We sell to tilers through trade merchants and need a manual tile cutter that stands on the floor, scores a ceramic tile and snaps it along the score.
Our customers work alone, often without power, and large tiles now make up much of their work.

1. It cuts tiles up to 1000 mm long, the usual large format, and from 6 to 14 mm thick, over their full length.
2. A hand force of at most 300 N puts at least 1500 N on the tile, anywhere along the bed, and nothing yields.
3. The score is straight, and square to the tile's rear edge, within 1 mm over 1000 mm. The owner can take out play as the guides wear.
4. It repeats strips from 70 to 240 mm wide without measuring each tile, and cuts square tiles of up to 600 mm along the diagonal.
5. A tile of 1000 x 1000 x 14 mm (33 kg) lies level, with support reaching at least 400 mm to each side of the cut.
6. Packed for the van, it takes no more than 1450 x 350 mm of floor and weighs no more than 13 kg.
7. It takes the scoring wheels that merchants stock: 22 mm in diameter, with a hub 6 mm wide and a 6 mm bore. The owner can change them.
8. It works in tile dust and splashed water.
9. We need 8,000 a year. This is a mid-priced professional tool: cost matters, but not ahead of stiffness.
10. The maker is a light-metal tool factory. It can't draw special steel sections, and it assembles by hand at benches.

---

## What the snap asks of the frame

The snap sets the strength. With 1500 N wanted from 300 N, the hand needs a ratio of 5:1. The force runs in a loop: tile, base, posts, rail, carriage, lever and back to the tile. The score loads the same loop less, but needs a straight guide.

The tile lies on two 5 mm foam pads with a 4 mm wide ridge between them, level with their top. The wheel scores above the ridge. A foot then presses on both sides of the score, the pads give, and the tile bends over the ridge.

## One rail, one lever, folding arms

| Choice | Taken | Alternative | Why it loses |
|---|---|---|---|
| Guide | one steel rail, 25 x 22 mm, grooved | two round rods of equal stiffness | each needs 21.4 mm diameter; the pair weighs 7.3 kg against 4.3 kg and takes the cutter to 15.2 kg |
| Rail material | steel | aluminium, same section | bends three times as far |
| Base | hollow aluminium extrusion | flat aluminium plate | needs 17.4 mm thickness to match the central box: 11.2 kg against 4.5 kg |
| Side support | four folding arms | a bed 800 mm wide | breaks the 350 mm limit |

The rail's section keeps 20,500 mm⁴ after grooving. On a 14 mm tile the lever lifts the carriage with 1520 − 300 = 1220 N. At mid-length, over 1256 mm between screws, the rail bends 1220 × 1256³ / (48 × 210,000 × 20,500) = 12 mm with free ends and a quarter of that with clamped ends. So the posts must hold the rail's ends against turning. Their side walls are therefore 8 mm thick and at least 37 mm deep, and run into the flange with fillets. I estimate that the whole frame gives at most 1 mm per 180 N at mid-length.

## A lever that reaches round the rail

The pivot is above the rail and the tile below it, so the lever forms a yoke that passes both sides of the rail, just behind the carriage. This puts the pivot near the carriage's rear end. With the pivot at the carriage's middle and the grip no further from it, the foot would sit 37 mm further out, and the ratio on a 14 mm tile would fall from 5.1 to 3.6.

The foot's hinge is 53 mm behind the pivot and 89 mm below it; the grip's centre is 396 mm away. Horizontal reaches at first touch give:

- 14 mm tile: 357 / 70.4 = 5.1, so 1520 N
- 10 mm tile: 366 / 65.8 = 5.6, so 1670 N
- 6 mm tile: 375 / 60.6 = 6.2, so 1855 N

The ratio grows as the frame gives and the lever sinks; I take 2100 N as the highest foot force. With the grip 15 mm closer in, a 14 mm tile would get only 1460 N.

The foot swings back while the wheel scores. Wave washers at its hinge hold it in either place. The yoke's roof lands on the rail at −4.5°, with the wheel 2.7 mm above the ridge. A roller under the rail ends the lift at about 16°.

## Rolling on 45° tracks

Each side of the rail has a groove with two sloping tracks. Four 608 bearings run under the upper tracks and take the lift. Two 626 bearings on eccentric studs run on the lower ones and take out play.

The rear 608 pair lies directly below the pivot and carries nearly everything: (2100 − 300) / (2 × cos 45°) = 1270 N each, against a static rating of 1370 N. That leaves 7% on an assumed force, so it isn't shown that they hold: the foot force must be measured, and stronger bearings fitted before release, as a tiler who leans on the lever can overload these. Contact pressure on the track is 0.418 × √(1270 × 210,000 / (7 × 11)) = 778 MPa. The track is unhardened, so its wear needs a test; if it ruts, the rail must be hardened.

## Fence, strip widths and diagonals

The fence crosses the bed, and a groove in it lets the wheel run out past the tile. A slotted ruler slides across the fence and carries a side stop. With both knobs only loosened, widths run from 58 to 270 mm. The stop turns 45°; with the ruler right in, a tile against it has its corner on the ridge at the fence.

Each side has two arms, 480 mm apart. Each arm is a 20 mm square tube, swung about an upright screw and held by friction. Its strip lies level with the pads and its end cap stands on the floor. Even the whole of the largest tile on the middle of one arm gives only 330 × 395 / 4 / 637 mm³ = 51 MPa, against a yield of about 170 MPa.

## Pieces and how they are made

At 8,000 a year, dies pay for the shaped pieces; long pieces come from stock or extrusion.

| Pieces | Material | Process | What it asks of the shape |
|---|---|---|---|
| Base | aluminium 6063-T6 | extrude, saw, mill, drill, powder coat | one section, ridge included |
| Rail | steel C45 | mill bright bar, drill, blacken | grooves open to the side |
| Posts, risers | aluminium A380 | die cast, powder coat; posts tapped | draft, cored heavy places |
| Carriage, lever, breaker foot | aluminium A380 | die cast, powder coat, machine | carriage hollows drawn from the ends; lever pockets open sideways |
| Fence, ruler, side stop | aluminium A380 | die cast, tumble; ruler tapped | ticks cast in as grooves |
| Adjusters | steel C45 | turn, broach, zinc plate, grind | seat off centre |
| Arms | aluminium 6063-T6 | saw tube, drill, anodise | stock section |
| Brackets | steel S355 | stamp, fold, coat | bend radius of one thickness |
| Feet, grip | rubber | press in moulds | cores that draw out |
| Stop roller; arm caps | acetal; ABS | mould | even walls, draft |
| Pads, arm strips; foot facings | foam; rubber | steel-rule die | plain outlines |

Bought parts are the scoring wheel, bearings, knobs, shims, washers, pin, screws and nuts. Pivot and foot hinge turn on standard shoulder screws of 10 and 6 mm.

## Putting it together at the bench

1. Fit feet and pads to the base, then bolt on risers and posts. Holes under the base admit a socket to the nuts.
2. Fit brackets and arms.
3. Join fence, ruler, side stop and knobs; screw the fence down square to the ridge.
4. Press the guide bearings on the adjusters, and fit all bearings to the carriage.
5. Fit grip, roller, wheel and breaker foot to the lever, and bolt it to the carriage.
6. Slide this head on the rail, lay the rail on the posts, line up the wheel with the ridge and tighten.
7. Take out the play, see that the wheel passes the fence's face on a 14 mm tile, and cut a test tile.

## Check against the brief

1. **Length: met as drawn.** The stroke is 1072 mm. The tightest case is a 14 mm tile, where the wheel reaches 0.5 mm past the fence's face. The play of the post and fence screws can use that up, so both must be set at assembly to keep it. **Thickness: missed above about 11 mm, by estimate.** Wheel and foot both reach tiles from 6 to 14 mm, but the force that parts a tile grows with about the square of its thickness, and a hard tile of 12 mm or more may need more than the foot gives. From about 450 N at 6 mm it comes to 1800 N at 12 mm, against 300 × 362 / 68.2 = 1590 N at first touch, and to 450 × (14 / 6)² = 2450 N at 14 mm. That takes a ratio of 8.2, a stronger frame and stronger bearings, as each rear one would carry at least (2450 − 300) / (2 × cos 45°) = 1520 N; a test must confirm the force first.
2. **1500 N from 300 N: not shown.** A 14 mm tile gets 1520 N at first touch. On a 6 mm tile at mid-bed, I estimate that a yoke landing at −4° would stop the foot at 1450 N. At −4.5° the foot goes 0.4 mm further, which adds 0.4 × 180 = 72 N and makes 1520 N, though such a tile should part at about 450 N. An estimate can't carry a margin of 1%: this force must be measured too, and the yoke's roof cut back to land lower if it falls short. **Nothing yields: to be tested.** The post walls are worst off with the foot 280 to 400 mm from the fence, and about as much in the like place near the other post. I estimate that walls 6 mm thick and 32 mm deep would see 150 MPa there at 2000 N, against a yield of 160 MPa. At 8 and 37 mm, a post's section modulus is 3890 mm³ instead of 2340 mm³, and 2100 N bring 150 × 2340 / 3890 × 1800 / 1700 = 96 MPa. So a post yields when the carriage is lifted with 1800 × 160 / 96 = 3000 N. The ratio grows to 391 / 45.9 = 8.5 by the time the yoke lands, so a tiler may reach that by leaning on the lever with 3000 / (8.5 − 1) = 400 N. The rear bearings would then carry 3000 / (2 × cos 45°) = 2120 N each, which is past their static rating, and may run rough afterwards. Posts and rear bearings must be made stronger against this before release. The rail at its screw holes, the rail screws and the lever have yet to be worked out.
3. **Straight and square within 1 mm: to be tested.** Both are set at assembly in the play of the screw holes. **Taking out play: met**, by the eccentric studs, ±0.5 mm.
4. **Strips: met**, 58 to 270 mm; the scale starts at 75 mm, so a narrower setting is measured once. **Diagonals: met**; a 600 mm tile needs 849 mm.
5. **Reach of the side support: met**, 521 mm each side, level with the pads. **Lying level: met.** For a 70 mm strip, the largest tile's centre is 430 mm from the cut, and the centre of the 930 mm piece left by the snap is 465 mm from it. Swung straight out, the arms reach 521 − 465 = 56 mm past that, one on each half of the bed. With a single arm of 456 mm reach on each side, the tiler would have to hold the tile, or its far edge would sink 34 mm to the floor.
6. **Packed size: met**, 1301 x 315 mm with each arm folded towards its own end of the bed and ruler right in. **Mass: met.** The model weighs 12.2 kg, which leaves 0.8 kg; a frame for 14 mm tiles may take it past 13 kg.
7. **Scoring wheel: met.** The fork is 6.05 mm wide, and the axle is an M6 screw with a nut.
8. **Dust and water: to be tested.** The bearings are sealed, but the tracks are open and the blackened rail needs oil. If dust wears them, the carriage needs wipers, which aren't in the model yet.
9. **Price: not costed.** The processes suit 8,000 a year, but dies, pieces and bought parts have to be priced.
10. **Maker: met.** The rail is milled from stock bar, and assembly needs hand tools and a small press.

The model that follows doesn't have the higher ratio, stronger frame and stronger bearings that hard tiles above about 11 mm may need. We can't release it until its posts and rear bearings are stronger and a test shows that they hold, as a post that breaks could injure a tiler. Would you accept a heavier, dearer cutter so that it snaps 14 mm tiles?

design.py (build123d, millimetres) builds the pieces and their assembly, and ends with product, the parts list, where each made piece names the folder of its shop programs. Its other words: bodies: what moves as one, the first standing still; joins: how the copies of a body hold; joints: a tree, each at 0 in the pose drawn; after: joints that move first; holds_by: the pair that keeps a setting, or hand, or load; stops: copies that meet at the end of a range; couples: gears, screws, belts and cables; order: each copy with the way it comes from, and how far; show: about six seconds of the product at work; comes_out: pulls right out; carries: the load of its use; yearly: how many are made in a year; spec: the ratings, loads, sizes and flows of such a product. Part 1 of 2:

FILE: design.py
"""Manual single-rail tile cutter for cuts of 1000 mm."""
from math import acos, atan2, cos, degrees, hypot, radians, sin, sqrt, tan

from build123d import *


DRAFT, CORE_DRAFT = 1.5, 3  # die castings: outside, and in pockets and cored holes
CLEAR_M6, CLEAR_M8, TAP_M6, TAP_M8, DRILL_M8, SINK_M6, SINK_M8 = 6.6, 9, 6, 8, 6.8, 11, 14
WASHER_T, SHIM_T = 1.6, 0.5
WAVE_BORE, WAVE_D, WAVE_T, WAVE_HIGH = 6.4, 12, 0.5, 0.9  # DIN 137 B wave washer for M6 in a gap of 0.9, 1.3 at least when free, drawn flat

# Base, pads and feet
BASE_L, BASE_W, BASE_H, BASE_WALL, DECK_Z = 1250, 190, 25, 3, 29
BOX_W, DECK_T, BOX_FLOOR, BOX_ACCESS = 87, 4.5, 4, 22  # two closed cells under the posts, with holes for a socket spanner
RIDGE_W, PAD_T, PAD_L, PAD_W = 4, 5, 1050, 79
RIDGE_GAP = (-7, -75)  # from the fence's face: the ridge is cut away under the fence
FOOT_L, FOOT_H, FOOT_WALL = 37, 20, 2
FOOT_SOLE = DECK_Z - BASE_H

# Risers and posts; on a post, x points away from the pads
POST_X, POST_SCREW_Y, RAIL_SCREW_X = 600, 28, 628
FLANGE_L, FLANGE_W, FLANGE_T, RISER_H, RISER_WALL, RISER_BOSS = 39, 88, 6, 20, 3, 15
POST_H, POST_W, POST_TOP_W, POST_THREAD, POST_CORES = 72, 28, 25, 15, (-125, -45, 0, 45, 125)
POST_BACK = [(FLANGE_L / 2, 0), (44, 36, 20), (46, 56)]
POST_SIDE = [*POST_BACK, (44.5, POST_H), (9.5, POST_H), (8.5, 42, 45), (-14.5, FLANGE_T, 6), (-18, FLANGE_T - 0.5), (-18, 0)]
POST_END = [(20, 0), (19.8, FLANGE_T - 0.5), (POST_W / 2, FLANGE_T, 5.5), (POST_TOP_W / 2, POST_H)]  # the walls run into the flange with a fillet
POST_CHANNEL = [(-30, -6.8), (45, -4.5), (45, 4.5), (-30, 6.8)]  # leaves the walls that hold the rail's end against the breaking force
POST_HOLLOW = [(-30, 6.2), (19, 7.2, 2), (39.7, 37.5, 15), (41.5, 56.5, 2), (21, 57.2, 2), (19, 63, 1.5), (-30, 64.5)]
POST_RIB_X, POST_RIB_H, POST_RIB_SPAN = 17, 64, 82
NOTCH_W, NOTCH_H = RIDGE_W + 2, PAD_T + 0.4  # clears the ridge

# Rail; u runs out along its upper track and v along its lower one, from where the two would meet
RAIL_W, RAIL_H, RAIL_FROM, RAIL_TO = 25, 22, -655, 643
GROOVE_FLOOR, GROOVE_DEPTH, RAIL_SINK = 6, 5.5, 5.5
RAIL_HEAD_D, RAIL_HEAD_H = 13, 5  # DIN 7984 M8
GROOVE_ROOT = RAIL_W / 2 - GROOVE_DEPTH - GROOVE_FLOOR / 2
RAIL_Z = DECK_Z + RISER_H + POST_H + RAIL_H / 2

# Carriage, about the middle of its length on the rail's axis
CARRIAGE_X, CARRIAGE_L, CARRIAGE_W, CARRIAGE_TOP, CARRIAGE_BOTTOM, CARRIAGE_DRAFT = 34, 96, 68, 23, -16.5, 1
TOWER_X, TOWER_TOP, TOWER_GAP, TOWER_WALL = 13.5, 44, 54, 5
SLOT_W, SLOT_L, CORE_X = 12, 36, -11  # the slot lets a key reach the rail screw
STOP_X, STOP_W, STOP_WRAP = -24, 18, 2  # a block under the roof meets that screw's head and ends the stroke
PIVOT_X, PIVOT_Z, HUB_SEAT_X, HUB_SEAT_Z = 37, 31, 22, 22.6
PIVOT_D, PIVOT_L, PIVOT_HOLE, PIVOT_BOSS, PIVOT_BOSS_H = 10, 70, 10.1, 17, 1.9  # ISO 7379 shoulder screw, its head on a boss
BEARING_BORE, BEARING_D, BEARING_W = 8, 22, 7  # 608-2RS ball bearings carry the work
GUIDE_BORE, GUIDE_D, GUIDE_W = 6, 19, 6  # 626-2RS on the adjusters
BEARING_X, ADJUSTER_X, BEARING_EDGE, SEAT_THREAD = 37, 16, 4.9, 10.5
ROOF_Z, SIDE_WALL, MOUTH_W, SKIRT_V, SKIRT_T, SHELF_U, SHELF_V = 18, 4, 37, 20.6, 4, (12.1, 19.5), 2.5
TIE_Y = (18, 22.5)  # a web ties each rear shelf to the roof against the breaking force
SEAT_U, SEAT_V = BEARING_EDGE + BEARING_W + SHIM_T, BEARING_D + 0.6
POCKET_L, POCKET_R, POCKET_V = 23.5, 5.5, -3
POCKETS = [(-BEARING_X, SEAT_U, SEAT_V), (BEARING_X, SEAT_U, SEAT_V), (ADJUSTER_X, 15.2, SKIRT_V), (ADJUSTER_X, 20.6, 12)]  # x, floor u, wall v
STUD_COLLAR, STUD_THROW, STUD_SHANK, STUD_HOLE = 10, 0.5, 9, 6.1
STUD_SEAT, STUD_KEY, STUD_PILOT, STUD_PILOT_DEPTH = GUIDE_BORE + 0.006, 3, 3.1, 4.5
COLLAR_L = SKIRT_V - BEARING_EDGE - GUIDE_W

# Lever, about its pivot
ARM_HALF, WEB_HALF, YOKE_HALF, LEG_HALF, HUB_D, HINGE_HALF, HINGE_BOSS = 10, 2, 25, 8, 17, 13, 16
HUB_HALF, HUB_STOCK = TOWER_GAP / 2 - SHIM_T - 0.05, 0.4
LEVER_DOWN = -4.5  # the yoke lands on the rail, with the wheel 2.7 over the ridge
LANDING = [(x, (RAIL_H / 2 - PIVOT_Z) / cos(radians(LEVER_DOWN)) - x * tan(radians(LEVER_DOWN))) for x in (55, 80)]
ARM_SIDE = [(-14, 18, 1.5), (27, 34, 60), (76, 70, 110), (170, 78.5, 300), (221, 76.5), (221, 56.3), (85, 29, 150), (50, 16.5), (1, -6), (-6, -3), (-14, 8, 3)]
ARM_PANEL = [(43, 41, 2), (77, 65.3, 100), (170, 74, 290), (216, 72.3, 3), (216, 60, 3), (84, 33.5, 150), (52, 22, 3)]
ARM_WINDOWS = [[(55, 45), (78, 56), (82, 40.5), (60.5, 32)], [(88, 60.5), (110, 65), (114, 46), (92.5, 41)],
               [(118.5, 67), (143, 68.5), (145, 51), (121, 48)], [(150.5, 68.5), (175, 69), (177, 55.5), (152.5, 53)],
               [(182.5, 68.5), (204, 69), (205, 60), (184, 57.5)]]
YOKE_SIDE = [(7, 23, 2), (16, 1.5, 3), (21, -2.5, 5), (30.5, -20, 30), (33.5, -36, 30), (32.5, -55, 20), (29, -70, 2), (53.5, -70, 2), (57, -66, 6),
             (66, -58, 6), (73, -32, 12), (53.5, 8, 16), (52, 22, 10), (42, 39.5, 3), (24, 30, 30)]
YOKE_WINDOW = [(27.5, 1, 2), (44.5, 9.5, 3), (64, -31, 14), (58, -52, 8), (46.5, -63, 6), (39, -63, 2), (41, -33.5, 30), (38, -17, 20)]
YOKE_POCKET = [(11.5, 20.5, 2), (40, 34.5, 2), (49, 14.5, 2), (19, 3.5, 2)]
NOSE_POCKET, SHAFT_CORES = [(-10.5, 8, 2), (-10.5, 15.5, 2), (6, 22, 2), (14.5, 1.5, 2), (3, 9.5, 8)], [(2, 20), (68, 73)]  # from the far side
YOKE_TUNNEL = [(12, -17.3), *LANDING, (80, -66), (62, -64), (44, -60), (12, -59)]
TUNNEL_W, ROLLER_SLOT, FORK_SLOT, LEG_TIE = 27.6, 6.2, 4, (-77.5, -83.5)
LEG_SIDE = [(29.5, -66), (30, -78, 5), (35.5, -119, 5), (46, -119, 5), (57.8, -99.3, 10), (61, -86, 7), (58, -77, 6), (53, -66)]
HIP_SIDE, HIP_HALF = [(42, -66), (44, -77, 3), (55, -77, 3), (53.5, -66)], 11  # stiffens the leg under the yoke
SHAFT_AT, SHAFT_SLOPE, SHAFT_D, SHAFT_L = (217, 65.5), 9.5, 21, 220
SHAFT_POCKETS, SHAFT_POCKET_H = [(23, 65), (76, 119), (124, 167), (172, 215)], 12
LUG_AT, LUG_D, LUG_T, LUG_HOLE = (243.5, 48), 13, 5, 4
ROLLER_AT, ROLLER_D, ROLLER_W, PIN_D, PIN_L, PIN_HOLE = (35, -65), 22, 6, 5, 35, 4.98
HINGE_AT, HINGE_D, HINGE_L, HINGE_HOLE = (53, -89), 6, 35, 6.1  # ISO 7379 shoulder screw
WHEEL_AT, WHEEL_D, WHEEL_T, WHEEL_HUB, WHEEL_HUB_L = (40.5, -112.5), 22, 3, 9, 6  # 22 x 6 x 6 scoring wheel
FORK_CUT_AT, FORK_CUT_D, FORK_W = (WHEEL_AT[0] - 1, WHEEL_AT[1] - 12), 40, WHEEL_HUB_L + 0.05
GRIP_FROM, GRIP_L, GRIP_D, GRIP_COLLAR, GRIP_COLLAR_L, GRIP_BORE = 111, 118, 35, 40, 11, 20.2

# Breaker foot, about its hinge
BREAKER_SPAN, BREAKER_W, BREAKER_TOP, BREAKER_SOLE, BREAKER_LEAN = 120, 24, 10, -37, 8
CHEEK_IN, CHEEK_OUT, CHEEK_FOOT, CHEEK_STOCK = HINGE_HALF + 0.3, HINGE_L / 2, -11, 0.2
CHEEK_LEAD = [(-6.5, CHEEK_IN), (-12, CHEEK_IN + 1.7)]  # presses the wave washer down as the foot goes on
BREAKER_UNDER = [(0, -35), (14, -35), (44, BREAKER_SOLE)]
BREAKER_HOLLOW, BREAKER_WEB_X, BREAKER_WEB_Z = [(18, -38), (19, -21.5, 2), (42, -30, 2), (43, -38)], 5.5, -12
FACING_L, FACING_W, FACING_T = 21, 15, 2

# Fence, ruler and side stop
FENCE_X, FENCE_L, FENCE_H, FENCE_LEDGE, FENCE_LIP, FENCE_WALL, WHEEL_GROOVE = -501, 186, 11.5, 7, 3, 3.5, 20
FENCE_BAR = 33
FENCE_SCREW_X, FENCE_SCREW_Y, FENCE_SEAT, INDEX_Y = -15, 55, 5, 82
KNOB_Y, KNOB_SLIDE = (-80, 67), 114  # the ruler takes the near knob along, whose nut slides under the fence
NUT_W, NUT_H, NUT_WAY, NUT_LIP = 10, 3.2, 10.4, 2  # DIN 562 square nut M6
RULER_WAY, RULER_W, RULER_T, RULER_FROM, RULER_SLOT, BEVEL_W, BEVEL_DROP = 36, 36.1, 5, -120, (-111, 134), 11, 3.7  # right in, the stop at 45 degrees puts a tile's corner on the ridge
RULER_X, BEVEL = -FENCE_BAR - RULER_WAY / 2, degrees(atan2(BEVEL_DROP, BEVEL_W))
CROSS_NEAR, CROSS_FAR, CROSS_L, CROSS_T, TAB_FROM, TAB_BOSS, TAB_BOSS_H = 141, 175, 62, 5.5, 55, 13, 6.5
CROSS_CLEAR = FENCE_L / 2 + RULER_SLOT[1] - KNOB_Y[1] + 1  # so far the cross arm passes over the fence's bar
TAB_PLAN = [(TAB_FROM, CROSS_NEAR, 1.5), (88, CROSS_NEAR, 5), (95, 134, 5), (111, 134, 6), (116, CROSS_FAR, 7), (TAB_FROM, CROSS_FAR, 1.5)]
TICK_W, TICK_DEPTH, SCALE = 0.4, 0.25, range(75, 301)  # widths of cut; over 270 the far knob clamps alone
STOP_PIVOT, STOP_PIN, STOP_SLOT_R, STOP_KNOB_ANGLE, STOP_SWING = (102, 142), 8, 24, 83, 45
DIAL_R, DIAL_ZERO, DIAL_STEP = 31.5, 130, 5  # the protractor on the tab
STOP_FACE, STOP_HEEL, STOP_TIP, STOP_T, STOP_SKIRT = -17, -20, 216, 4, 6
STOP_PLAN = [(STOP_HEEL, STOP_FACE, 1), (STOP_TIP, STOP_FACE, 1), (STOP_TIP, -12.5, 1), (190, -6, 60), (47, -6, 35), (28, 11, 20), (19, 34, 12), (STOP_HEEL, 34, 5)]
BLADE_RAMP, BLADE_DROP, BLADE_ROOT = (24, 48), 3, [(20, -30), (20, -6), (40, 10), (230, 10), (230, -30)]
GAUGE_Y = STOP_PIVOT[1] + STOP_FACE  # the width of cut as drawn
STOP_KNOB = (STOP_PIVOT[0] + STOP_SLOT_R * cos(radians(STOP_KNOB_ANGLE)), STOP_PIVOT[1] + STOP_SLOT_R * sin(radians(STOP_KNOB_ANGLE)))
KNOB_D, KNOB_H, KNOB_HUB, KNOB_HUB_H, KNOB_STUD, STUD_PLAY = 32, 20, 14, 13, 12, 0.2  # the scoring wheel runs out under the lobes
STUD_SLOT = TAP_M6 + 2 * STUD_PLAY

# Support arms
ARM_X, ARM_OUT, ARM_Z, ARM_TUBE, ARM_WALL, ARM_L, ARM_TAIL, ARM_POSES = 240, 22, 6, 20, 1.5, 395, 12, (-156, -24, 137, 43)  # rear and front arm on the near side, then on the far side
ARM_HOLE, CAP_L, CAP_PLUG, STRIP_FROM = 6.2, 22, 14, 11.5
ARM_ACCESS = 16  # for the pivot's lock nut and its spanner
ARM_TOP, ARM_END = ARM_Z + ARM_TUBE, ARM_L - ARM_TAIL
STRIP_T = DECK_Z + PAD_T - ARM_TOP
BRACKET_T, BRACKET_R, BRACKET_W, BRACKET_WEB, BRACKET_NECK, BRACKET_SCREW_X = 3, 3, 20, 15, 12, 21
BRACKET_Z = ARM_TOP - BRACKET_R - BRACKET_WEB / 2

# Where the joints meet their stops
STROKE = (-RAIL_SCREW_X + RAIL_HEAD_D / 2 - STOP_X - CARRIAGE_X, 440.77)
BREAKER_RANGE, ARM_FOLD = (-3.9, 134.2), 1.4
LEVER_UP = degrees(acos((PIVOT_Z + RAIL_H / 2 + ROLLER_D / 2) / hypot(*ROLLER_AT)) - atan2(ROLLER_AT[0], -ROLLER_AT[1]))

ON_PLANE = (Align.CENTER, Align.CENTER, Align.MIN)
UNDER_PLANE = (Align.CENTER, Align.CENTER, Align.MAX)


def outline(corners):
    """A face through corners (x, y), or (x, y, radius) where they are round."""
    with BuildSketch() as face:
        Polygon(*[c[:2] for c in corners], align=None)
        for x, y, radius in [c for c in corners if len(c) == 3]:
            fillet(face.vertices().sort_by_distance((x, y, 0))[0], radius)
    return face.sketch


def mirrored(half):
    """The corners of a section that is symmetric about its upright axis."""
    return [*half, *[(-c[0], *c[1:]) for c in reversed(half) if c[0]]]


def slope(length, angle=DRAFT):
    return length * tan(radians(angle))


def in_groove(u, v):
    """y and z of a point beside the rail."""
    return GROOVE_ROOT + (u + v) / sqrt(2), (u - v) / sqrt(2)


def groove_plane(side, x, u, v, way):
    """A plane at that point whose normal is +u, -u, +v or -v."""
    y, z = in_groove(u, v)
    normal = {"+u": (side, 1), "-u": (-side, -1), "+v": (side, -1), "-v": (-side, 1)}[way]
    return Plane((x, side * y, z), x_dir=(1, 0, 0), z_dir=(0, *normal))


def base_section():
    with BuildSketch() as section:
        Rectangle(BASE_W, BASE_H, align=(Align.CENTER, Align.MAX))
        fillet(section.vertices().group_by(Axis.Y)[-1], BASE_WALL)
        with Locations((0, -BASE_WALL)):
            Rectangle(BASE_W - 2 * BASE_WALL, BASE_H, align=(Align.CENTER, Align.MAX), mode=Mode.SUBTRACT)
        Rectangle(BOX_W, BASE_H, align=(Align.CENTER, Align.MAX))
        fillet(section.vertices().filter_by_position(Axis.Y, -BASE_H - 1, -BASE_WALL).filter_by(lambda v: abs(v.X) < BASE_W / 2 - 1 or v.Y < -BASE_H + 1), 1)
        with Locations((0, -DECK_T)), GridLocations((BOX_W - BASE_WALL) / 2, 0, 2, 1):
            RectangleRounded((BOX_W - 3 * BASE_WALL) / 2, BASE_H - DECK_T - BOX_FLOOR, 1.5, align=(Align.CENTER, Align.MAX), mode=Mode.SUBTRACT)
        add(outline(mirrored([(RIDGE_W / 2, -1), (RIDGE_W / 2, PAD_T, 1.5)])))
    return section.sketch


def make_base():
    with BuildPart() as base:
        with BuildSketch(Plane.YZ):
            add(base_section())
        extrude(amount=BASE_L / 2, both=True)
        with GridLocations(2 * POST_X, 2 * POST_SCREW_Y, 2, 2):
            Hole(CLEAR_M8 / 2, 2 * DECK_T)
        with Locations((0, 0, -BASE_H)), GridLocations(2 * POST_X, 2 * POST_SCREW_Y, 2, 2):
            Hole(BOX_ACCESS / 2, 2 * BOX_FLOOR)
        with Locations((FENCE_X + sum(RIDGE_GAP) / 2, 0)):
            Box(RIDGE_GAP[0] - RIDGE_GAP[1], 2 * RIDGE_W, PAD_T, align=ON_PLANE, mode=Mode.SUBTRACT)
        with Locations((FENCE_X + FENCE_SCREW_X, 0)), GridLocations(0, 2 * FENCE_SCREW_Y, 1, 2):
            Hole(CLEAR_M6 / 2, 2 * BASE_WALL)
        for side, x in [(side, end * ARM_X) for side in (-1, 1) for end in (-1, 1)]:
            with Locations(Plane((x, side * BASE_W / 2, BRACKET_Z - DECK_Z), (1, 0, 0), (0, side, 0))), GridLocations(2 * BRACKET_SCREW_X, 0, 2, 1):
                Hole(CLEAR_M6 / 2, 2 * BASE_WALL)
    return base.part


def make_pad():
    with BuildPart() as pad:
        with BuildSketch():
            RectangleRounded(PAD_L, PAD_W, 1)
        extrude(amount=PAD_T)
    return pad.part


def make_foot():
    """Wraps a corner of the base; the side wall stands in one leg of its slot."""
    inner = FOOT_L - FOOT_WALL
    with BuildPart() as foot:
        with BuildSketch():
            add(outline([(-FOOT_WALL, -FOOT_WALL, 2), (inner, -FOOT_WALL, 1), (inner, inner, 3), (-FOOT_WALL, inner, 1)]))
        extrude(amount=FOOT_H)
        with BuildSketch(Plane.XY.offset(FOOT_SOLE)):
            Rectangle(FOOT_L, BASE_WALL, align=Align.MIN)
            Rectangle(BASE_WALL, FOOT_L, align=Align.MIN)
            with Locations((2 * BASE_WALL, 2 * BASE_WALL)):
                RectangleRounded(inner - 3 * BASE_WALL, inner - 3 * BASE_WALL, 2, align=Align.MIN)
        extrude(amount=FOOT_H, mode=Mode.SUBTRACT)
    return foot.part


def make_riser():
    grown = 2 * slope(RISER_H)
    with BuildPart() as riser:
        with BuildSketch():
            RectangleRounded(FLANGE_L + grown, FLANGE_W + grown, 3)
        extrude(amount=RISER_H, taper=DRAFT)
        with BuildSketch():  # hollow
            RectangleRounded(FLANGE_L - 2 * RISER_WALL + grown, FLANGE_W - 2 * RISER_WALL + grown, 3)
        extrude(amount=RISER_H - RISER_WALL, taper=CORE_DRAFT, mode=Mode.SUBTRACT)
        fillet(riser.faces().filter_by(Axis.Z).sort_by(Axis.Z)[1].edges(), 1.5)
        with BuildSketch():
            with GridLocations(0, 2 * POST_SCREW_Y, 1, 2):
                Rectangle(FLANGE_L - RISER_WALL, 2)
        extrude(amount=RISER_H - 1, taper=-CORE_DRAFT / 1.5)
        with GridLocations(0, 2 * POST_SCREW_Y, 1, 2):
            Cone(RISER_BOSS / 2 + 0.5, RISER_BOSS / 2 + 0.5 + slope(RISER_H, 2), RISER_H, align=ON_PLANE)
            Cone(CLEAR_M8 / 2 + slope(RISER_H, 2.5), CLEAR_M8 / 2, RISER_H, align=ON_PLANE, mode=Mode.SUBTRACT)
        with BuildSketch(Plane.YZ):
            add(outline(mirrored([(NOTCH_W / 2 + 0.5, 0), (NOTCH_W / 2, NOTCH_H, 1)])))
        extrude(amount=FLANGE_L, both=True, mode=Mode.SUBTRACT)
    return riser.part


def post_hollow():
    """The channel that opens toward the pads."""
    with BuildPart() as hollow:
        with BuildSketch(Plane.XZ):
            add(outline(POST_HOLLOW))
        extrude(amount=POST_W, both=True)
        with BuildSketch():
            add(outline(POST_CHANNEL))
        extrude(amount=POST_H, mode=Mode.INTERSECT)
    return hollow.part

def post_casting():
    with BuildPart() as post:
        with BuildSketch(Plane.XZ):
            add(outline(POST_SIDE))
        extrude(amount=POST_W, both=True)
        with BuildSketch(Plane.YZ):
            add(outline(mirrored(POST_END)))
        extrude(amount=POST_H, both=True, mode=Mode.INTERSECT)
        with BuildSketch():
            RectangleRounded(FLANGE_L, FLANGE_W, 3)
        extrude(amount=FLANGE_T, taper=2)
        with BuildSketch(Plane((POST_RIB_X - 0.5, 0, FLANGE_T - 1))):
            Rectangle(5, POST_RIB_SPAN)
        with BuildSketch(Plane((POST_RIB_X - 0.5, 0, POST_RIB_H))):
            Rectangle(2.5, POST_TOP_W)
        loft()
        add(post_hollow(), mode=Mode.SUBTRACT)
        with GridLocations(0, 2 * POST_SCREW_Y, 1, 2):
            Cone(CLEAR_M8 / 2, CLEAR_M8 / 2 + slope(FLANGE_T, 4), FLANGE_T, align=ON_PLANE, mode=Mode.SUBTRACT)
        with Locations((RAIL_SCREW_X - POST_X, 0, POST_H)):  # cored for the tap drill
            Cone(2.4, 3.2, POST_THREAD + 0.5, align=UNDER_PLANE, mode=Mode.SUBTRACT)
            for angle in POST_CORES:  # these keep the head from being solid, under the rail
                with PolarLocations(10, 1, angle):
                    Cone(1.5, 2.2, POST_THREAD - 5, align=UNDER_PLANE, mode=Mode.SUBTRACT)
    return post.part


def make_post():
    with BuildPart() as post:
        add(post_casting())
        with Locations((RAIL_SCREW_X - POST_X, 0, POST_H)):
            Hole(TAP_M8 / 2, POST_THREAD + 3)
    return post.part

def make_rail():
    """The tracks are milled in bright bar, where a steel mill would draw them"""
    floor = RAIL_W / 2 - GROOVE_DEPTH
    with BuildPart() as rail:
        with BuildSketch(Plane.YZ.offset(RAIL_FROM)):
            Rectangle(RAIL_W, RAIL_H)
            with PolarLocations(0, 2):
                add(outline([(floor, -GROOVE_FLOOR / 2), (RAIL_W / 2, -GROOVE_FLOOR / 2 - GROOVE_DEPTH),
                             (RAIL_W / 2, GROOVE_FLOOR / 2 + GROOVE_DEPTH), (floor, GROOVE_FLOOR / 2)]), mode=Mode.SUBTRACT)
        extrude(amount=RAIL_TO - RAIL_FROM)
        with Locations((-RAIL_SCREW_X, 0, RAIL_H / 2)):
            Hole(CLEAR_M8 / 2)
        with Locations((RAIL_SCREW_X, 0, RAIL_H / 2)):
            CounterBoreHole(CLEAR_M8 / 2, SINK_M8 / 2, RAIL_SINK)
    return rail.part


def carriage_cores():
    """The two hollows that meet inside the carriage: the front one with the slot, the rear one with the lever's pocket."""
    side, mouth = CARRIAGE_W / 2 - SIDE_WALL, MOUTH_W / 2
    shelf_top, (tie_in, tie_out) = SHELF_U[1] * sqrt(2) + GROOVE_ROOT, TIE_Y
    over = [(side, ROOF_Z, 3), (side, shelf_top - side, 1.5)]
    under = [(*in_groove(SHELF_U[0], SHELF_V), 1.5), (*in_groove(SHELF_U[0], 16.5), 1), (*in_groove(15.5, 17.4), 1.3), (*in_groove(15.5, SKIRT_V - 0.2), 1.3),
             (mouth, mouth - GROOVE_ROOT - (SKIRT_V - 0.2) * sqrt(2)), (mouth, CARRIAGE_BOTTOM - 3)]
    end = CARRIAGE_L / 2
    with BuildPart() as front:
        with BuildSketch(Plane.YZ.offset(-end)):
            add(outline(mirrored([*over, (*in_groove(SHELF_U[1], SHELF_V), 1.5), *under])))
        extrude(amount=end + CORE_X, taper=CARRIAGE_DRAFT)
        with BuildSketch(Plane.XY.offset(ROOF_Z - 3)):
            add(outline([(-end, -SLOT_W / 2 - 1), (SLOT_L - end, -SLOT_W / 2, 5.5), (SLOT_L - end, SLOT_W / 2, 5.5), (-end, SLOT_W / 2 + 1)]))
        extrude(amount=CARRIAGE_TOP - ROOF_Z + 3)
        with BuildSketch(Plane.YZ.offset(CORE_X)):  # the stop, hollowed to the screw's head
            add(outline(mirrored([(STOP_W / 2, RAIL_H / 2 + 0.8, 2), (STOP_W / 2, ROOF_Z + 1)])))
        extrude(amount=STOP_X - STOP_WRAP - CORE_X, taper=2, mode=Mode.SUBTRACT)
        with Locations((STOP_X - RAIL_HEAD_D / 2 - 0.2, 0, RAIL_H / 2)):
            Cylinder(RAIL_HEAD_D / 2 + 0.2, ROOF_Z + 2 - RAIL_H / 2, align=ON_PLANE)
    with BuildPart() as rear:
        with BuildSketch(Plane.YZ.offset(end)):
            add(outline([*over, (tie_out, shelf_top - tie_out, 2), (tie_out, ROOF_Z, 2)]))
            mirror(about=Plane.YZ)
            add(outline(mirrored([(2, RAIL_H / 2 + 2.5, 1), (2, ROOF_Z, 2),  # a rib under the roof backs the stop
                                  (tie_in, ROOF_Z, 3), (tie_in, tie_in - GROOVE_ROOT - SHELF_V * sqrt(2), 2), *under])))
        extrude(amount=CORE_X - end, taper=CARRIAGE_DRAFT)
        with BuildSketch(Plane.YZ.offset(end)):
            add(outline(mirrored([(TOWER_GAP / 2 - 0.2, CARRIAGE_TOP - 1.2, 1.5), (TOWER_GAP / 2 - 0.2, TOWER_TOP + 3)])))
        extrude(amount=TOWER_X + TOWER_WALL - end, taper=CARRIAGE_DRAFT + 0.5)
    return front.part, rear.part


def carriage_casting():
    end, half = CARRIAGE_L / 2, CARRIAGE_W / 2
    skirt = (SKIRT_V + SKIRT_T) * sqrt(2) + GROOVE_ROOT
    with BuildPart() as carriage:
        with BuildSketch(Plane.XZ):
            add(outline([(-end, CARRIAGE_BOTTOM, 1.5), (end, CARRIAGE_BOTTOM, 1.5), (end, TOWER_TOP, 6), (TOWER_X, TOWER_TOP, 1.5),
                         (TOWER_X, CARRIAGE_TOP, 1.5), (-end, CARRIAGE_TOP, 1.5)]))
        extrude(amount=half, taper=CARRIAGE_DRAFT)
        with BuildSketch(Plane.YZ):  # the lower slope
            add(outline([(-half, half - skirt), (-half, -half), (half - skirt, -half)]))
        extrude(amount=CARRIAGE_L, both=True, mode=Mode.SUBTRACT)
        with BuildSketch(Plane.YZ.offset(TOWER_X + slope(half, CARRIAGE_DRAFT))):  # the shoulder in front of the tower
            add(outline([(-half, 12), (-half + 3.5, CARRIAGE_TOP), (-half, CARRIAGE_TOP)]))
        extrude(amount=-CARRIAGE_L, mode=Mode.SUBTRACT)
        with BuildSketch(Plane.XZ.offset(half)), Locations((ADJUSTER_X, 2)):  # a low boss over the adjuster
            SlotOverall(13, 8, rotation=90)
        extrude(amount=0.8, taper=45)
        mirror(about=Plane.XZ)
        with Locations(Plane((PIVOT_X, half, PIVOT_Z), z_dir=(0, 1, 0))):
            Cone(PIVOT_BOSS / 2 + 0.3, PIVOT_BOSS / 2, PIVOT_BOSS_H, align=ON_PLANE)
        add(list(carriage_cores()), mode=Mode.SUBTRACT)
    return carriage.part


def make_carriage():
    with BuildPart() as carriage:
        add(carriage_casting())
        for side in (-1, 1):
            for x, floor, wall in POCKETS:
                with BuildSketch(groove_plane(side, x, floor, (wall + POCKET_V) / 2, "-u")):
                    RectangleRounded(POCKET_L, wall - POCKET_V, POCKET_R)
                extrude(amount=floor + 8, mode=Mode.SUBTRACT)
            with Locations(*[groove_plane(side, x, SEAT_U, BEARING_D / 2, "-u") for x in (-BEARING_X, BEARING_X)]):
                Hole(TAP_M8 / 2, SEAT_THREAD)
                Hole(DRILL_M8 / 2, SEAT_THREAD + 2)
            with Locations(groove_plane(side, ADJUSTER_X, GUIDE_D / 2, SKIRT_V + SKIRT_T, "+v")):
                Hole(STUD_HOLE / 2, SKIRT_T + 1)
        with BuildSketch(Plane.XY.offset(HUB_SEAT_Z)):  # the two faces that hold the lever's hub
            with Locations((HUB_SEAT_X, 0)):
                RectangleRounded(CARRIAGE_L, TOWER_GAP, POCKET_R, align=(Align.MIN, Align.CENTER))
        extrude(amount=TOWER_TOP, mode=Mode.SUBTRACT)
        with Locations(Plane.XZ), Locations((PIVOT_X, PIVOT_Z)):
            Hole(PIVOT_HOLE / 2)
    return carriage.part


def make_adjuster():
    """An eccentric stud: a hex key turns it until its bearing takes the play out of the carriage."""
    with BuildPart() as stud:
        Cylinder(TAP_M6 / 2, STUD_SHANK, align=ON_PLANE)
        chamfer(stud.edges().sort_by(Axis.Z)[-1], 0.6)
        Cylinder(STUD_COLLAR / 2, COLLAR_L, align=UNDER_PLANE)
        with Locations((-STUD_THROW, 0, -COLLAR_L)):
            Cylinder(STUD_SEAT / 2, GUIDE_W, align=UNDER_PLANE)  # seat of a 626 bearing, k5
        chamfer(stud.edges().sort_by(Axis.Z)[0], 0.3)
        with BuildSketch(Plane.XY.offset(STUD_SHANK)):
            RegularPolygon(STUD_KEY / 2, 6, major_radius=False)  # 3 mm hex key
        extrude(amount=-STUD_KEY, mode=Mode.SUBTRACT)
        with Locations((0, 0, STUD_SHANK)):
            Hole(STUD_PILOT / 2, STUD_PILOT_DEPTH)
    return stud.part


def shaft_plane(along=0):
    """Its normal is the axis of the lever's round end."""
    return Plane((SHAFT_AT[0], 0, SHAFT_AT[1]), (0, 1, 0), (cos(radians(SHAFT_SLOPE)), 0, sin(radians(SHAFT_SLOPE)))).offset(along)


def shaft_pockets(spans):
    with BuildSketch() as pockets:
        for start, end in spans:
            with Locations(Location(SHAFT_AT, SHAFT_SLOPE) * Pos((start + end) / 2, 0)):
                RectangleRounded(end - start, SHAFT_POCKET_H, 2.4)
    return pockets.sketch


def lever_tunnel():
    """The rail's way through the yoke, whose roof lands on the rail, and the slots for roller and wheel under it."""
    start, end = YOKE_TUNNEL[0][0], LANDING[1][0]
    with BuildPart() as tunnel:
        with BuildSketch(Plane.XZ):
            add(outline(YOKE_TUNNEL))
        extrude(amount=YOKE_HALF, both=True)
        with BuildSketch(Plane.YZ.offset(start)):
            Rectangle(TUNNEL_W, 200)
        extrude(amount=end - start, taper=-1, mode=Mode.INTERSECT)
        with BuildSketch(Plane.YZ.offset(start)):
            add(outline(mirrored([(ROLLER_SLOT / 2, LEG_TIE[0] + 1), (ROLLER_SLOT / 2, -50)])))
            add(outline(mirrored([(FORK_SLOT / 2, -125), (FORK_SLOT / 2, LEG_TIE[1] - 1)])))
        extrude(amount=end - start, taper=-1)
    return tunnel.part


def lever_far_cores():
    """Pockets in the far side that keep the nose and the round end from being solid."""
    with BuildPart() as cores:
        with BuildSketch(Plane.XZ.offset(-ARM_HALF - 1)):
            add([outline(NOSE_POCKET), shaft_pockets(SHAFT_CORES)])
        extrude(amount=2 * ARM_HALF - 4, taper=2.5)
    return cores.part


def lever_casting():
    with BuildPart() as lever:  # the near half, then its mirror image
        with BuildSketch(Plane.XZ):
            add(outline(ARM_SIDE))
        extrude(amount=ARM_HALF, taper=DRAFT)
        fillet(lever.faces().sort_by(Axis.Y)[0].edges().filter_by_position(Axis.X, -20, SHAFT_AT[0]).filter_by_position(Axis.Z, 10, 99), 1)
        with Locations((ARM_SIDE[0][0], 0, 13)):  # the land of the gate
            Box(2, 3, 7, align=(Align.MIN, Align.MAX, Align.CENTER))
        with BuildSketch(shaft_plane()):
            Circle(SHAFT_D / 2)
            split(bisect_by=Plane.YZ, keep=Keep.BOTTOM)
        extrude(amount=SHAFT_L)
        with BuildSketch(Plane.XZ.offset(ARM_HALF + 1)):
            add(outline(ARM_PANEL))
            add(shaft_pockets(SHAFT_POCKETS))
        extrude(amount=WEB_HALF - ARM_HALF - 1, taper=CORE_DRAFT, mode=Mode.SUBTRACT)
        fillet(lever.edges().filter_by_position(Axis.Y, -WEB_HALF - 0.01, -WEB_HALF + 0.01).filter_by(Plane.XZ), 1)
        with BuildSketch(Plane.XZ.offset(WEB_HALF + 1)):
            for window in ARM_WINDOWS:
                add(outline([(x, z, 3) for x, z in window]))
        extrude(amount=-WEB_HALF - 1, taper=CORE_DRAFT, mode=Mode.SUBTRACT)
        with BuildSketch(Plane.XZ), Locations(LUG_AT):
            add(outline(mirrored([(LUG_D / 2, -LUG_D / 2, LUG_D / 2 - 0.5), (LUG_D / 2, 15)])))
        extrude(amount=LUG_T / 2, taper=CORE_DRAFT)
        with Locations(Plane.XZ), Locations(LUG_AT):
            Cone(LUG_HOLE / 2, LUG_HOLE / 2 + 0.2, LUG_T / 2, align=ON_PLANE, mode=Mode.SUBTRACT)
        for side, half in ((YOKE_SIDE, YOKE_HALF), (LEG_SIDE, LEG_HALF), (HIP_SIDE, HIP_HALF)):
            with BuildSketch(Plane.XZ):
                add(outline(side))
            extrude(amount=half, taper=DRAFT)
        with BuildSketch(Plane.XZ.offset(YOKE_HALF)):
            add(outline(YOKE_POCKET))
        extrude(amount=WEB_HALF - YOKE_HALF, taper=2, mode=Mode.SUBTRACT)
        with BuildSketch(Plane.XZ.offset(YOKE_HALF)):
            add(outline(YOKE_WINDOW))
        window = extrude(amount=-YOKE_HALF, taper=2, mode=Mode.PRIVATE)
        with Locations((HINGE_AT[0], 0, -PIVOT_Z)):  # under the rail, the window stops at the tunnel
            floor = Box(60, TUNNEL_W - 1, 60, align=UNDER_PLANE, mode=Mode.PRIVATE)
        add(window - floor, mode=Mode.SUBTRACT)
        for centre, d, hole, half in (((0, 0), HUB_D, PIVOT_HOLE, HUB_HALF + HUB_STOCK), (HINGE_AT, HINGE_BOSS, HINGE_HOLE, HINGE_HALF)):
            with Locations(Plane.XZ), Locations(centre):  # the holes are cored small
                Cone(d / 2, d / 2 - slope(half), half, align=ON_PLANE)
                Cone(hole / 3, hole / 3 + slope(half, 2), half, align=ON_PLANE, mode=Mode.SUBTRACT)
        with Locations(Plane.XZ.offset(CHEEK_IN - WAVE_HIGH)), Locations(HINGE_AT):  # holds a wave washer
            Cone(WAVE_D / 2 + 0.15, WAVE_D / 2 + 0.25, WAVE_HIGH, align=ON_PLANE, mode=Mode.SUBTRACT)
        mirror(about=Plane.XZ)
        add([lever_far_cores(), lever_tunnel()], mode=Mode.SUBTRACT)
    return lever.part


def make_lever():
    with BuildPart() as lever:
        add(lever_casting())
        with BuildSketch(Plane.XZ):
            Circle(PIVOT_HOLE / 2)
            with Locations(HINGE_AT, WHEEL_AT):
                Circle(HINGE_HOLE / 2)
        extrude(amount=TOWER_GAP, both=True, mode=Mode.SUBTRACT)
        with Locations(Plane.XZ.offset(HUB_HALF), Plane.ZX.offset(HUB_HALF)):  # both ends of the hub are faced
            Cylinder(HUB_D / 2, 2 * HUB_STOCK, align=ON_PLANE, mode=Mode.SUBTRACT)
        with Locations(Plane.XZ), Locations(FORK_CUT_AT):  # takes the wheel's hub
            Cylinder(FORK_CUT_D / 2, FORK_W, mode=Mode.SUBTRACT)
        with Locations(Plane((ROLLER_AT[0], YOKE_HALF, ROLLER_AT[1]), z_dir=(0, 1, 0))):  # ISO 2338 pin, pressed in
            Hole(PIN_HOLE / 2, PIN_L + 2)
    return lever.part


def make_grip():
    r, collar = GRIP_D / 2, GRIP_COLLAR / 2
    with BuildPart() as grip:
        with BuildSketch(Plane.XZ):
            add(outline([(GRIP_BORE / 2, 2), (GRIP_BORE / 2 + 0.8, 0), (collar, 0, 4), (collar, GRIP_COLLAR_L - 3, 3), (r, GRIP_COLLAR_L, 2), (r, GRIP_L - 4),
                         (r + 0.5, GRIP_L - 3.5), (r + 0.5, GRIP_L, 2.5), (0, GRIP_L), (0, GRIP_L - 6), (GRIP_BORE / 2, GRIP_L - 6, 2)]))
        revolve()
    return grip.part


def make_roller():
    """Meets the rail's underside when the lever is lifted."""
    bore, r, half = PIN_D / 2 + 0.1, ROLLER_D / 2, ROLLER_W / 2
    with BuildPart() as roller:
        with BuildSketch(Plane.XZ):
            add(outline([(bore, 0), (r, 0), (r - 0.05, half, 0.5), (r - 2.5, half), (r - 3, 1.5), (bore + 3, 1.5), (bore + 2.5, half), (bore, half)]))
            mirror(about=Plane.XZ)
        revolve()
    return roller.part


def breaker_casting():
    height, tip, cheek = BREAKER_TOP - BREAKER_SOLE, BREAKER_SPAN / 2, CHEEK_OUT + CHEEK_STOCK
    half, gap = BREAKER_W / 2, CHEEK_IN - CHEEK_STOCK
    with BuildPart() as breaker:
        with BuildSketch(Plane.YZ):
            add(outline(mirrored([*BREAKER_UNDER, (tip, BREAKER_SOLE), (tip - 0.15, -31.5, 2), (23, -18, 6), (cheek + 0.6, -15, 3), (cheek, BREAKER_TOP)])))
        extrude(amount=BREAKER_W, both=True)
        with BuildSketch(Plane.XZ):
            add(outline(mirrored([(half, BREAKER_SOLE), (half - slope(height), BREAKER_TOP, 9.5)])))
        extrude(amount=tip, both=True, mode=Mode.INTERSECT)
        with BuildSketch(Plane.XZ):  # room for the leg and the wheel, in front of the web
            add(outline([(-BREAKER_W, BREAKER_SOLE), (BREAKER_WEB_X - 0.8, BREAKER_SOLE), (BREAKER_WEB_X, BREAKER_WEB_Z, 1), (BREAKER_W, BREAKER_WEB_Z),
                         (BREAKER_W, BREAKER_TOP), (-BREAKER_W, BREAKER_TOP)]))
        room = extrude(amount=gap, both=True, mode=Mode.PRIVATE)
        with BuildSketch(Plane.YZ):
            add(outline(mirrored([(gap - slope(height, 1), BREAKER_SOLE), (gap, BREAKER_TOP)])))
        add(room & extrude(amount=BREAKER_W, both=True, mode=Mode.PRIVATE), mode=Mode.SUBTRACT)
        with BuildSketch(Plane.YZ):  # the wings are hollow underneath
            add(outline(BREAKER_HOLLOW))
            mirror(about=Plane.YZ)
        room = extrude(amount=half, both=True, mode=Mode.PRIVATE)
        with BuildSketch(Plane.XZ):
            add(outline(mirrored([(half - 4.5, BREAKER_SOLE - 1), (half - 4.5 - slope(20, CORE_DRAFT), BREAKER_SOLE + 19)])))
        add(room & extrude(amount=tip, both=True, mode=Mode.PRIVATE), mode=Mode.SUBTRACT)
    return breaker.part


def make_breaker():
    with BuildPart() as breaker:
        add(breaker_casting())
        with BuildSketch(Plane.XY.offset(CHEEK_FOOT)):  # both cheeks are milled parallel
            Rectangle(2 * BREAKER_W, BREAKER_SPAN)
            Rectangle(2 * BREAKER_W, 2 * CHEEK_OUT, mode=Mode.SUBTRACT)
            Rectangle(2 * BREAKER_W, 2 * CHEEK_IN)
            add(outline([*CHEEK_LEAD, *[(x, -y) for x, y in reversed(CHEEK_LEAD)]]))
        extrude(amount=BREAKER_W, mode=Mode.SUBTRACT)
        with Locations(Plane.XZ):
            Hole(HINGE_HOLE / 2)
    return breaker.part


def make_facing():
    with BuildPart() as facing:
        with BuildSketch():
            RectangleRounded(FACING_L, FACING_W, 1)
        extrude(amount=-FACING_T)
    return facing.part


def tick(length):
    """A V-groove that runs from the origin toward -x."""
    with BuildPart() as groove:
        with BuildSketch(Plane.YZ):
            add(outline(mirrored([(0, -TICK_DEPTH), (TICK_W / 2, 0)])))
        extrude(amount=-length)
    return groove.part

def make_fence():
    width, lean = FENCE_BAR + RULER_WAY + FENCE_LIP + 0.5, slope(FENCE_LEDGE)
    half, (near, far) = FENCE_L / 2, KNOB_Y
    with BuildPart() as fence:
        with BuildSketch():
            RectangleRounded(width, FENCE_L, 1.5, align=(Align.MAX, Align.CENTER))
        extrude(amount=FENCE_LEDGE, taper=DRAFT)
        with BuildSketch(Plane.XY.offset(FENCE_LEDGE)):  # the bar, either side of the wheel's groove
            add(outline([(-lean, WHEEL_GROOVE / 2, 1.5), (-lean, half - lean, 1.5), (-FENCE_BAR, half - lean, 1.5), (-FENCE_BAR, WHEEL_GROOVE / 2, 1.5)]))
            mirror(about=Plane.XZ)
        extrude(amount=FENCE_H - FENCE_LEDGE, taper=DRAFT)
        fillet(fence.edges().group_by(Axis.Z)[-1], 0.8)
        with BuildSketch(Plane((RULER_X - RULER_WAY / 2 - FENCE_LIP / 2, 0, FENCE_LEDGE))):  # guides the ruler
            Rectangle(FENCE_LIP, FENCE_L - 6)
        extrude(amount=3, taper=2)
        beside = NUT_WAY / 2 + FENCE_WALL
        ledges = [(FENCE_WALL - width, RULER_X - beside, FENCE_LEDGE), (RULER_X + beside, -FENCE_BAR, FENCE_LEDGE)]
        bar = (FENCE_WALL - FENCE_BAR, -FENCE_WALL, FENCE_H)
        for (x0, x1, top), y0, y1 in (*[(ledge, 2, half - FENCE_WALL) for ledge in ledges], (bar, WHEEL_GROOVE / 2 + 2, FENCE_SCREW_Y - 8),
                                      (bar, FENCE_SCREW_Y + 8, half - FENCE_WALL), ((bar[0], FENCE_SCREW_X - 8, FENCE_H), FENCE_SCREW_Y - 6, FENCE_SCREW_Y + 6)):
            with BuildSketch():
                add(outline([(x0, y0, 2), (x1, y0, 2), (x1, y1, 2), (x0, y1, 2)]))
                mirror(about=Plane.XZ)
            hollow = extrude(amount=top - FENCE_WALL, taper=4, mode=Mode.PRIVATE)
            add([h.fillet(1, h.faces().sort_by(Axis.Z)[-1].edges()) for h in hollow.solids()], mode=Mode.SUBTRACT)
        for y, slide in ((near + KNOB_SLIDE / 2, KNOB_SLIDE), (far, 0)):  # a channel for each nut and a slot for its stud
            with BuildSketch(Plane((RULER_X, y, FENCE_LEDGE - NUT_LIP))):
                Rectangle(NUT_WAY, NUT_WAY + slide + 1)
            extrude(amount=NUT_LIP - FENCE_LEDGE, taper=-CORE_DRAFT, mode=Mode.SUBTRACT)
            with BuildSketch(Plane((RULER_X, y, FENCE_LEDGE))):
                SlotOverall(STUD_SLOT + slide, STUD_SLOT, rotation=90) if slide else Circle(STUD_SLOT / 2)
            extrude(amount=-NUT_LIP, taper=-4, mode=Mode.SUBTRACT)
        with Locations((FENCE_SCREW_X, 0)), GridLocations(0, 2 * FENCE_SCREW_Y, 1, 2):
            Cone(CLEAR_M6 / 2 + 0.4, CLEAR_M6 / 2, FENCE_SEAT, align=ON_PLANE, mode=Mode.SUBTRACT)
            with Locations((0, 0, FENCE_H)):
                Cone(SINK_M6 / 2 - 0.2, SINK_M6 / 2 + 0.2, FENCE_H - FENCE_SEAT, align=UNDER_PLANE, mode=Mode.SUBTRACT)
        with BuildSketch():  # takes the ridge's end
            RectangleRounded(2 * (2 - RIDGE_GAP[0]), NOTCH_W + 0.5, 1)
        extrude(amount=NOTCH_H, taper=CORE_DRAFT, mode=Mode.SUBTRACT)
        with Locations((10 - FENCE_BAR, INDEX_Y, FENCE_H)):  # the index, at the end that the ruler never leaves
            add(tick(10), mode=Mode.SUBTRACT)
    return fence.part


def ruler_bevel():
    """What the graduated edge lacks; the wheel runs out over it."""
    edge = RULER_W / 2
    with BuildPart() as bevel:
        with BuildSketch(Plane.XZ.offset(1 - CROSS_NEAR)):
            add(outline([(edge - BEVEL_W, 0), (edge + BEVEL_W, 0), (edge + BEVEL_W, -BEVEL_DROP), (edge, -BEVEL_DROP)]))
        extrude(amount=CROSS_NEAR - RULER_FROM)
        with BuildSketch(Plane.YZ):  # the draft at its end
            add(outline([(CROSS_NEAR - 1, 0), (CROSS_NEAR - 1, -RULER_T), (CROSS_NEAR - 2, -RULER_T)]))
        extrude(amount=RULER_W, mode=Mode.SUBTRACT)
    return bevel.part


def ruler_casting():
    """The slotted strip and the tab for the side stop lie under z = 0, the cross arm that joins them above it."""
    edge = RULER_W / 2
    with BuildPart() as ruler:
        with BuildSketch():
            add(outline(mirrored([(edge, RULER_FROM, 1.5), (edge, CROSS_FAR, 1.5)])))
        extrude(amount=-RULER_T, taper=2)
        add(ruler_bevel(), mode=Mode.SUBTRACT)
        with BuildSketch():
            add(outline(TAB_PLAN))
        extrude(amount=-CROSS_T, taper=2)
        with BuildSketch():
            add(outline([(-edge, CROSS_NEAR, 1.5), (CROSS_L, CROSS_NEAR, 1.5), (CROSS_L, CROSS_FAR, 1.5), (-edge, CROSS_FAR, 1.5)]))
        extrude(amount=CROSS_T, taper=2)
        for x, run, rise, start in ((edge, 1, -1, CROSS_CLEAR), (TAB_FROM, -1, -1, CROSS_NEAR + 2), (CROSS_L, 1, 1, CROSS_NEAR + 2)):
            with BuildSketch(Plane.XZ.offset(-start)):  # fillets in the three steps
                add(outline([(x - run, 0), (x + 2.5 * run, 0), (x + 0.7 * run, 0.7 * rise, 2), (x, 2.5 * rise), (x - run, 2.5 * rise)]))
            extrude(amount=start - CROSS_FAR + 2)
        with BuildSketch(Plane((0, (CROSS_NEAR + CROSS_FAR) / 2, -RULER_T))):  # the lap is cored from below
            RectangleRounded(RULER_W - 2 * RULER_T, CROSS_FAR - CROSS_NEAR - 2 * RULER_T, 4)
        extrude(amount=RULER_T, taper=10, mode=Mode.SUBTRACT)
        with BuildSketch():
            SlotCenterPoint((0, sum(RULER_SLOT) / 2), (0, RULER_SLOT[1]), STUD_SLOT)
        extrude(amount=-RULER_T, taper=-4, mode=Mode.SUBTRACT)
        with Locations(STOP_KNOB):
            Cone(TAB_BOSS / 2 - 0.3, TAB_BOSS / 2, TAB_BOSS_H, align=UNDER_PLANE)
            Cone(2.2, 1.8, TAB_BOSS_H, align=UNDER_PLANE, mode=Mode.SUBTRACT)
        with Locations(STOP_PIVOT):
            Cone(STOP_PIN / 2 + 0.4, STOP_PIN / 2 + 0.1, CROSS_T, align=UNDER_PLANE, mode=Mode.SUBTRACT)
        ticks = {length: tick(length) for length in (3, 4.5, 6.5, 9)}
        add([Pos(edge, GAUGE_Y + INDEX_Y - width, -BEVEL_DROP) * Rot(0, BEVEL, 0) * ticks[4.5 if width % 5 else 6.5 if width % 10 else 9]
             for width in SCALE], mode=Mode.SUBTRACT)
        add([Pos(STOP_PIVOT) * Rot(0, 0, DIAL_ZERO + angle + 180) * Pos(-DIAL_R, 0) * ticks[3 if angle % 15 else 4.5]
             for angle in range(0, STOP_SWING + 1, DIAL_STEP)], mode=Mode.SUBTRACT)
    return ruler.part


def make_ruler():
    with BuildPart() as ruler:
        add(ruler_casting())
        with Locations(STOP_KNOB):
            Hole(TAP_M6 / 2, 2 * TAB_BOSS_H)
    return ruler.part


def make_side_stop():
    with BuildPart() as stop:
        with BuildSketch():
            add(outline(STOP_PLAN))
        extrude(amount=STOP_T, taper=2)
        with BuildSketch(Plane.XZ):  # the blade steps down from the heel
            start, end = BLADE_RAMP
            add(outline([(start, STOP_T), (end, STOP_T - BLADE_DROP, 20), (STOP_TIP, STOP_T - BLADE_DROP), (STOP_TIP, STOP_T)]))
        extrude(amount=STOP_TIP, both=True, mode=Mode.SUBTRACT)
        with BuildSketch():
            add(outline(STOP_PLAN))
            add(outline(BLADE_ROOT), mode=Mode.INTERSECT)
        extrude(amount=-BLADE_DROP, taper=2)
        with BuildSketch():  # the face that the tile lies against
            add(outline([(STOP_HEEL, STOP_FACE, 1), (STOP_TIP, STOP_FACE, 1), (STOP_TIP, STOP_FACE + 3.5, 1), (STOP_HEEL, STOP_FACE + 3.5, 1)]))
        extrude(amount=-STOP_SKIRT, taper=2)
        Cone(STOP_PIN / 2 - 0.1, STOP_PIN / 2, 3, align=UNDER_PLANE)
        play = degrees(STUD_PLAY / STOP_SLOT_R)
        with BuildSketch():  # the slot's ends meet the stud at square and at 45 degrees
            with BuildLine(mode=Mode.PRIVATE) as arc:
                CenterArc((0, 0), STOP_SLOT_R, STOP_KNOB_ANGLE - STOP_SWING + play, STOP_SWING - 2 * play)
            SlotArc(arc.edges()[0], STUD_SLOT)
        extrude(amount=STOP_T, taper=-4, mode=Mode.SUBTRACT)
        with Locations(Rot(0, 0, DIAL_ZERO) * Pos(DIAL_R, 0, STOP_T)):  # the protractor's index
            add(tick(8), mode=Mode.SUBTRACT)
    return stop.part


def make_arm():
    with BuildPart() as arm:
        with BuildSketch(Plane.YZ.offset(-ARM_TAIL)):
            Rectangle(ARM_TUBE, ARM_TUBE)
            Rectangle(ARM_TUBE - 2 * ARM_WALL, ARM_TUBE - 2 * ARM_WALL, mode=Mode.SUBTRACT)
        extrude(amount=ARM_L)
        Hole(ARM_HOLE / 2)
        Cylinder(ARM_ACCESS / 2, ARM_TUBE, align=UNDER_PLANE, mode=Mode.SUBTRACT)
    return arm.part


def make_arm_strip():
    half, end = ARM_TUBE / 2, ARM_END + CAP_L - 1
    with BuildPart() as strip:
        with BuildSketch():
            add(outline([(STRIP_FROM, -half, 1), (end, -half, 7), (end, half, 7), (STRIP_FROM, half, 1)]))
        extrude(amount=STRIP_T)
    return strip.part


def make_arm_cap():
    """Is bonded in the tube's end and stands on the floor."""
    plug, middle, half = ARM_TUBE - 2 * ARM_WALL - 0.3, ARM_Z + ARM_TUBE / 2, ARM_TUBE / 2
    with BuildPart() as cap:
        with BuildSketch(Plane.YZ):
            RectangleRounded(ARM_TUBE, ARM_TOP, 1, align=(Align.CENTER, Align.MIN))
        extrude(amount=CAP_L, taper=0.6)
        with BuildSketch():
            add(outline([(-1, -half - 0.5), (CAP_L, -half - 0.5, 8), (CAP_L, half + 0.5, 8), (-1, half + 0.5)]))
        extrude(amount=ARM_TOP, mode=Mode.INTERSECT)
        with BuildSketch(Plane.YZ):
            with Locations((0, middle)):
                RectangleRounded(plug, plug, 1.5)
        extrude(amount=-CAP_PLUG, taper=0.6)
        for x, z, width, height in ((-CAP_PLUG, middle, plug - 3, plug - 3), (0, ARM_Z / 2 + 1.2, plug - 2, ARM_Z - 2)):
            with BuildSketch(Plane.YZ.offset(x)):
                with Locations((0, z)):
                    RectangleRounded(width, height, 1.5)
            extrude(amount=CAP_L - 3 - x, taper=0.6, mode=Mode.SUBTRACT)
    return cap.part


def make_bracket():
    ear, reach = BRACKET_WEB / 2 + BRACKET_R, ARM_OUT + BRACKET_W / 2
    with BuildPart() as bracket:
        with BuildSketch(Plane.YZ):
            add(outline([(reach, ear + BRACKET_T), (0, ear + BRACKET_T, BRACKET_R + BRACKET_T), (0, 0), (BRACKET_T, 0), (BRACKET_T, ear, BRACKET_R), (reach, ear)]))
        extrude(amount=BRACKET_W / 2, both=True)
        with BuildSketch():
            SlotCenterPoint((0, 0), (0, ARM_OUT), BRACKET_W)
            with Locations((0, ARM_OUT)):
                Circle(ARM_HOLE / 2, mode=Mode.SUBTRACT)
        extrude(amount=ear + BRACKET_T, mode=Mode.INTERSECT)
        with BuildSketch(Plane.XZ):
            add(bracket_lobes())
            with GridLocations(2 * BRACKET_SCREW_X, 0, 2, 1):
                Circle(CLEAR_M6 / 2, mode=Mode.SUBTRACT)
        extrude(amount=-BRACKET_T)
    return bracket.part


def bracket_lobes():
    with BuildSketch() as lobes:
        Rectangle(BRACKET_W, BRACKET_WEB)
        Rectangle(2 * BRACKET_SCREW_X, BRACKET_NECK)
        with GridLocations(2 * BRACKET_SCREW_X, 0, 2, 1):
            Circle(BRACKET_W / 2)
        fillet(lobes.vertices().filter_by(lambda v: abs(abs(v.Y) - BRACKET_NECK / 2) < 0.01), 1.2)
    return lobes.sketch


# Bought parts

def make_turned(corners, socket=0):
    """A half section turned about z, with a hex socket in its top."""
    with BuildPart() as part:
        with BuildSketch(Plane.XZ):
            add(outline(corners))
        revolve()
        if socket:
            with BuildSketch(Plane.XY.offset(max(c[1] for c in corners))):
                RegularPolygon(socket / 2, 6, major_radius=False)
            extrude(amount=-0.6 * socket, mode=Mode.SUBTRACT)
    return part.part


def shank(d, length):
    return [(0, -length), (d / 2 - 0.6, -length), (d / 2, 0.6 - length), (d / 2, 0)]


def make_ring(bore, outside, thickness):
    return make_turned([(bore / 2, 0), (outside / 2, 0), (outside / 2, thickness), (bore / 2, thickness)])


def make_cap_screw(d, length, head, high, key):
    return make_turned([*shank(d, length), (head / 2, 0), (head / 2, high - 0.1 * d), (head / 2 - 0.1 * d, high), (0, high)], key)


def make_button_screw(d, length):
    return make_turned([*shank(d, length), (0.875 * d, 0), (0.875 * d, 0.27 * d, d / 4), (0.43 * d, 0.55 * d), (0, 0.55 * d)], d / 2 + 1)
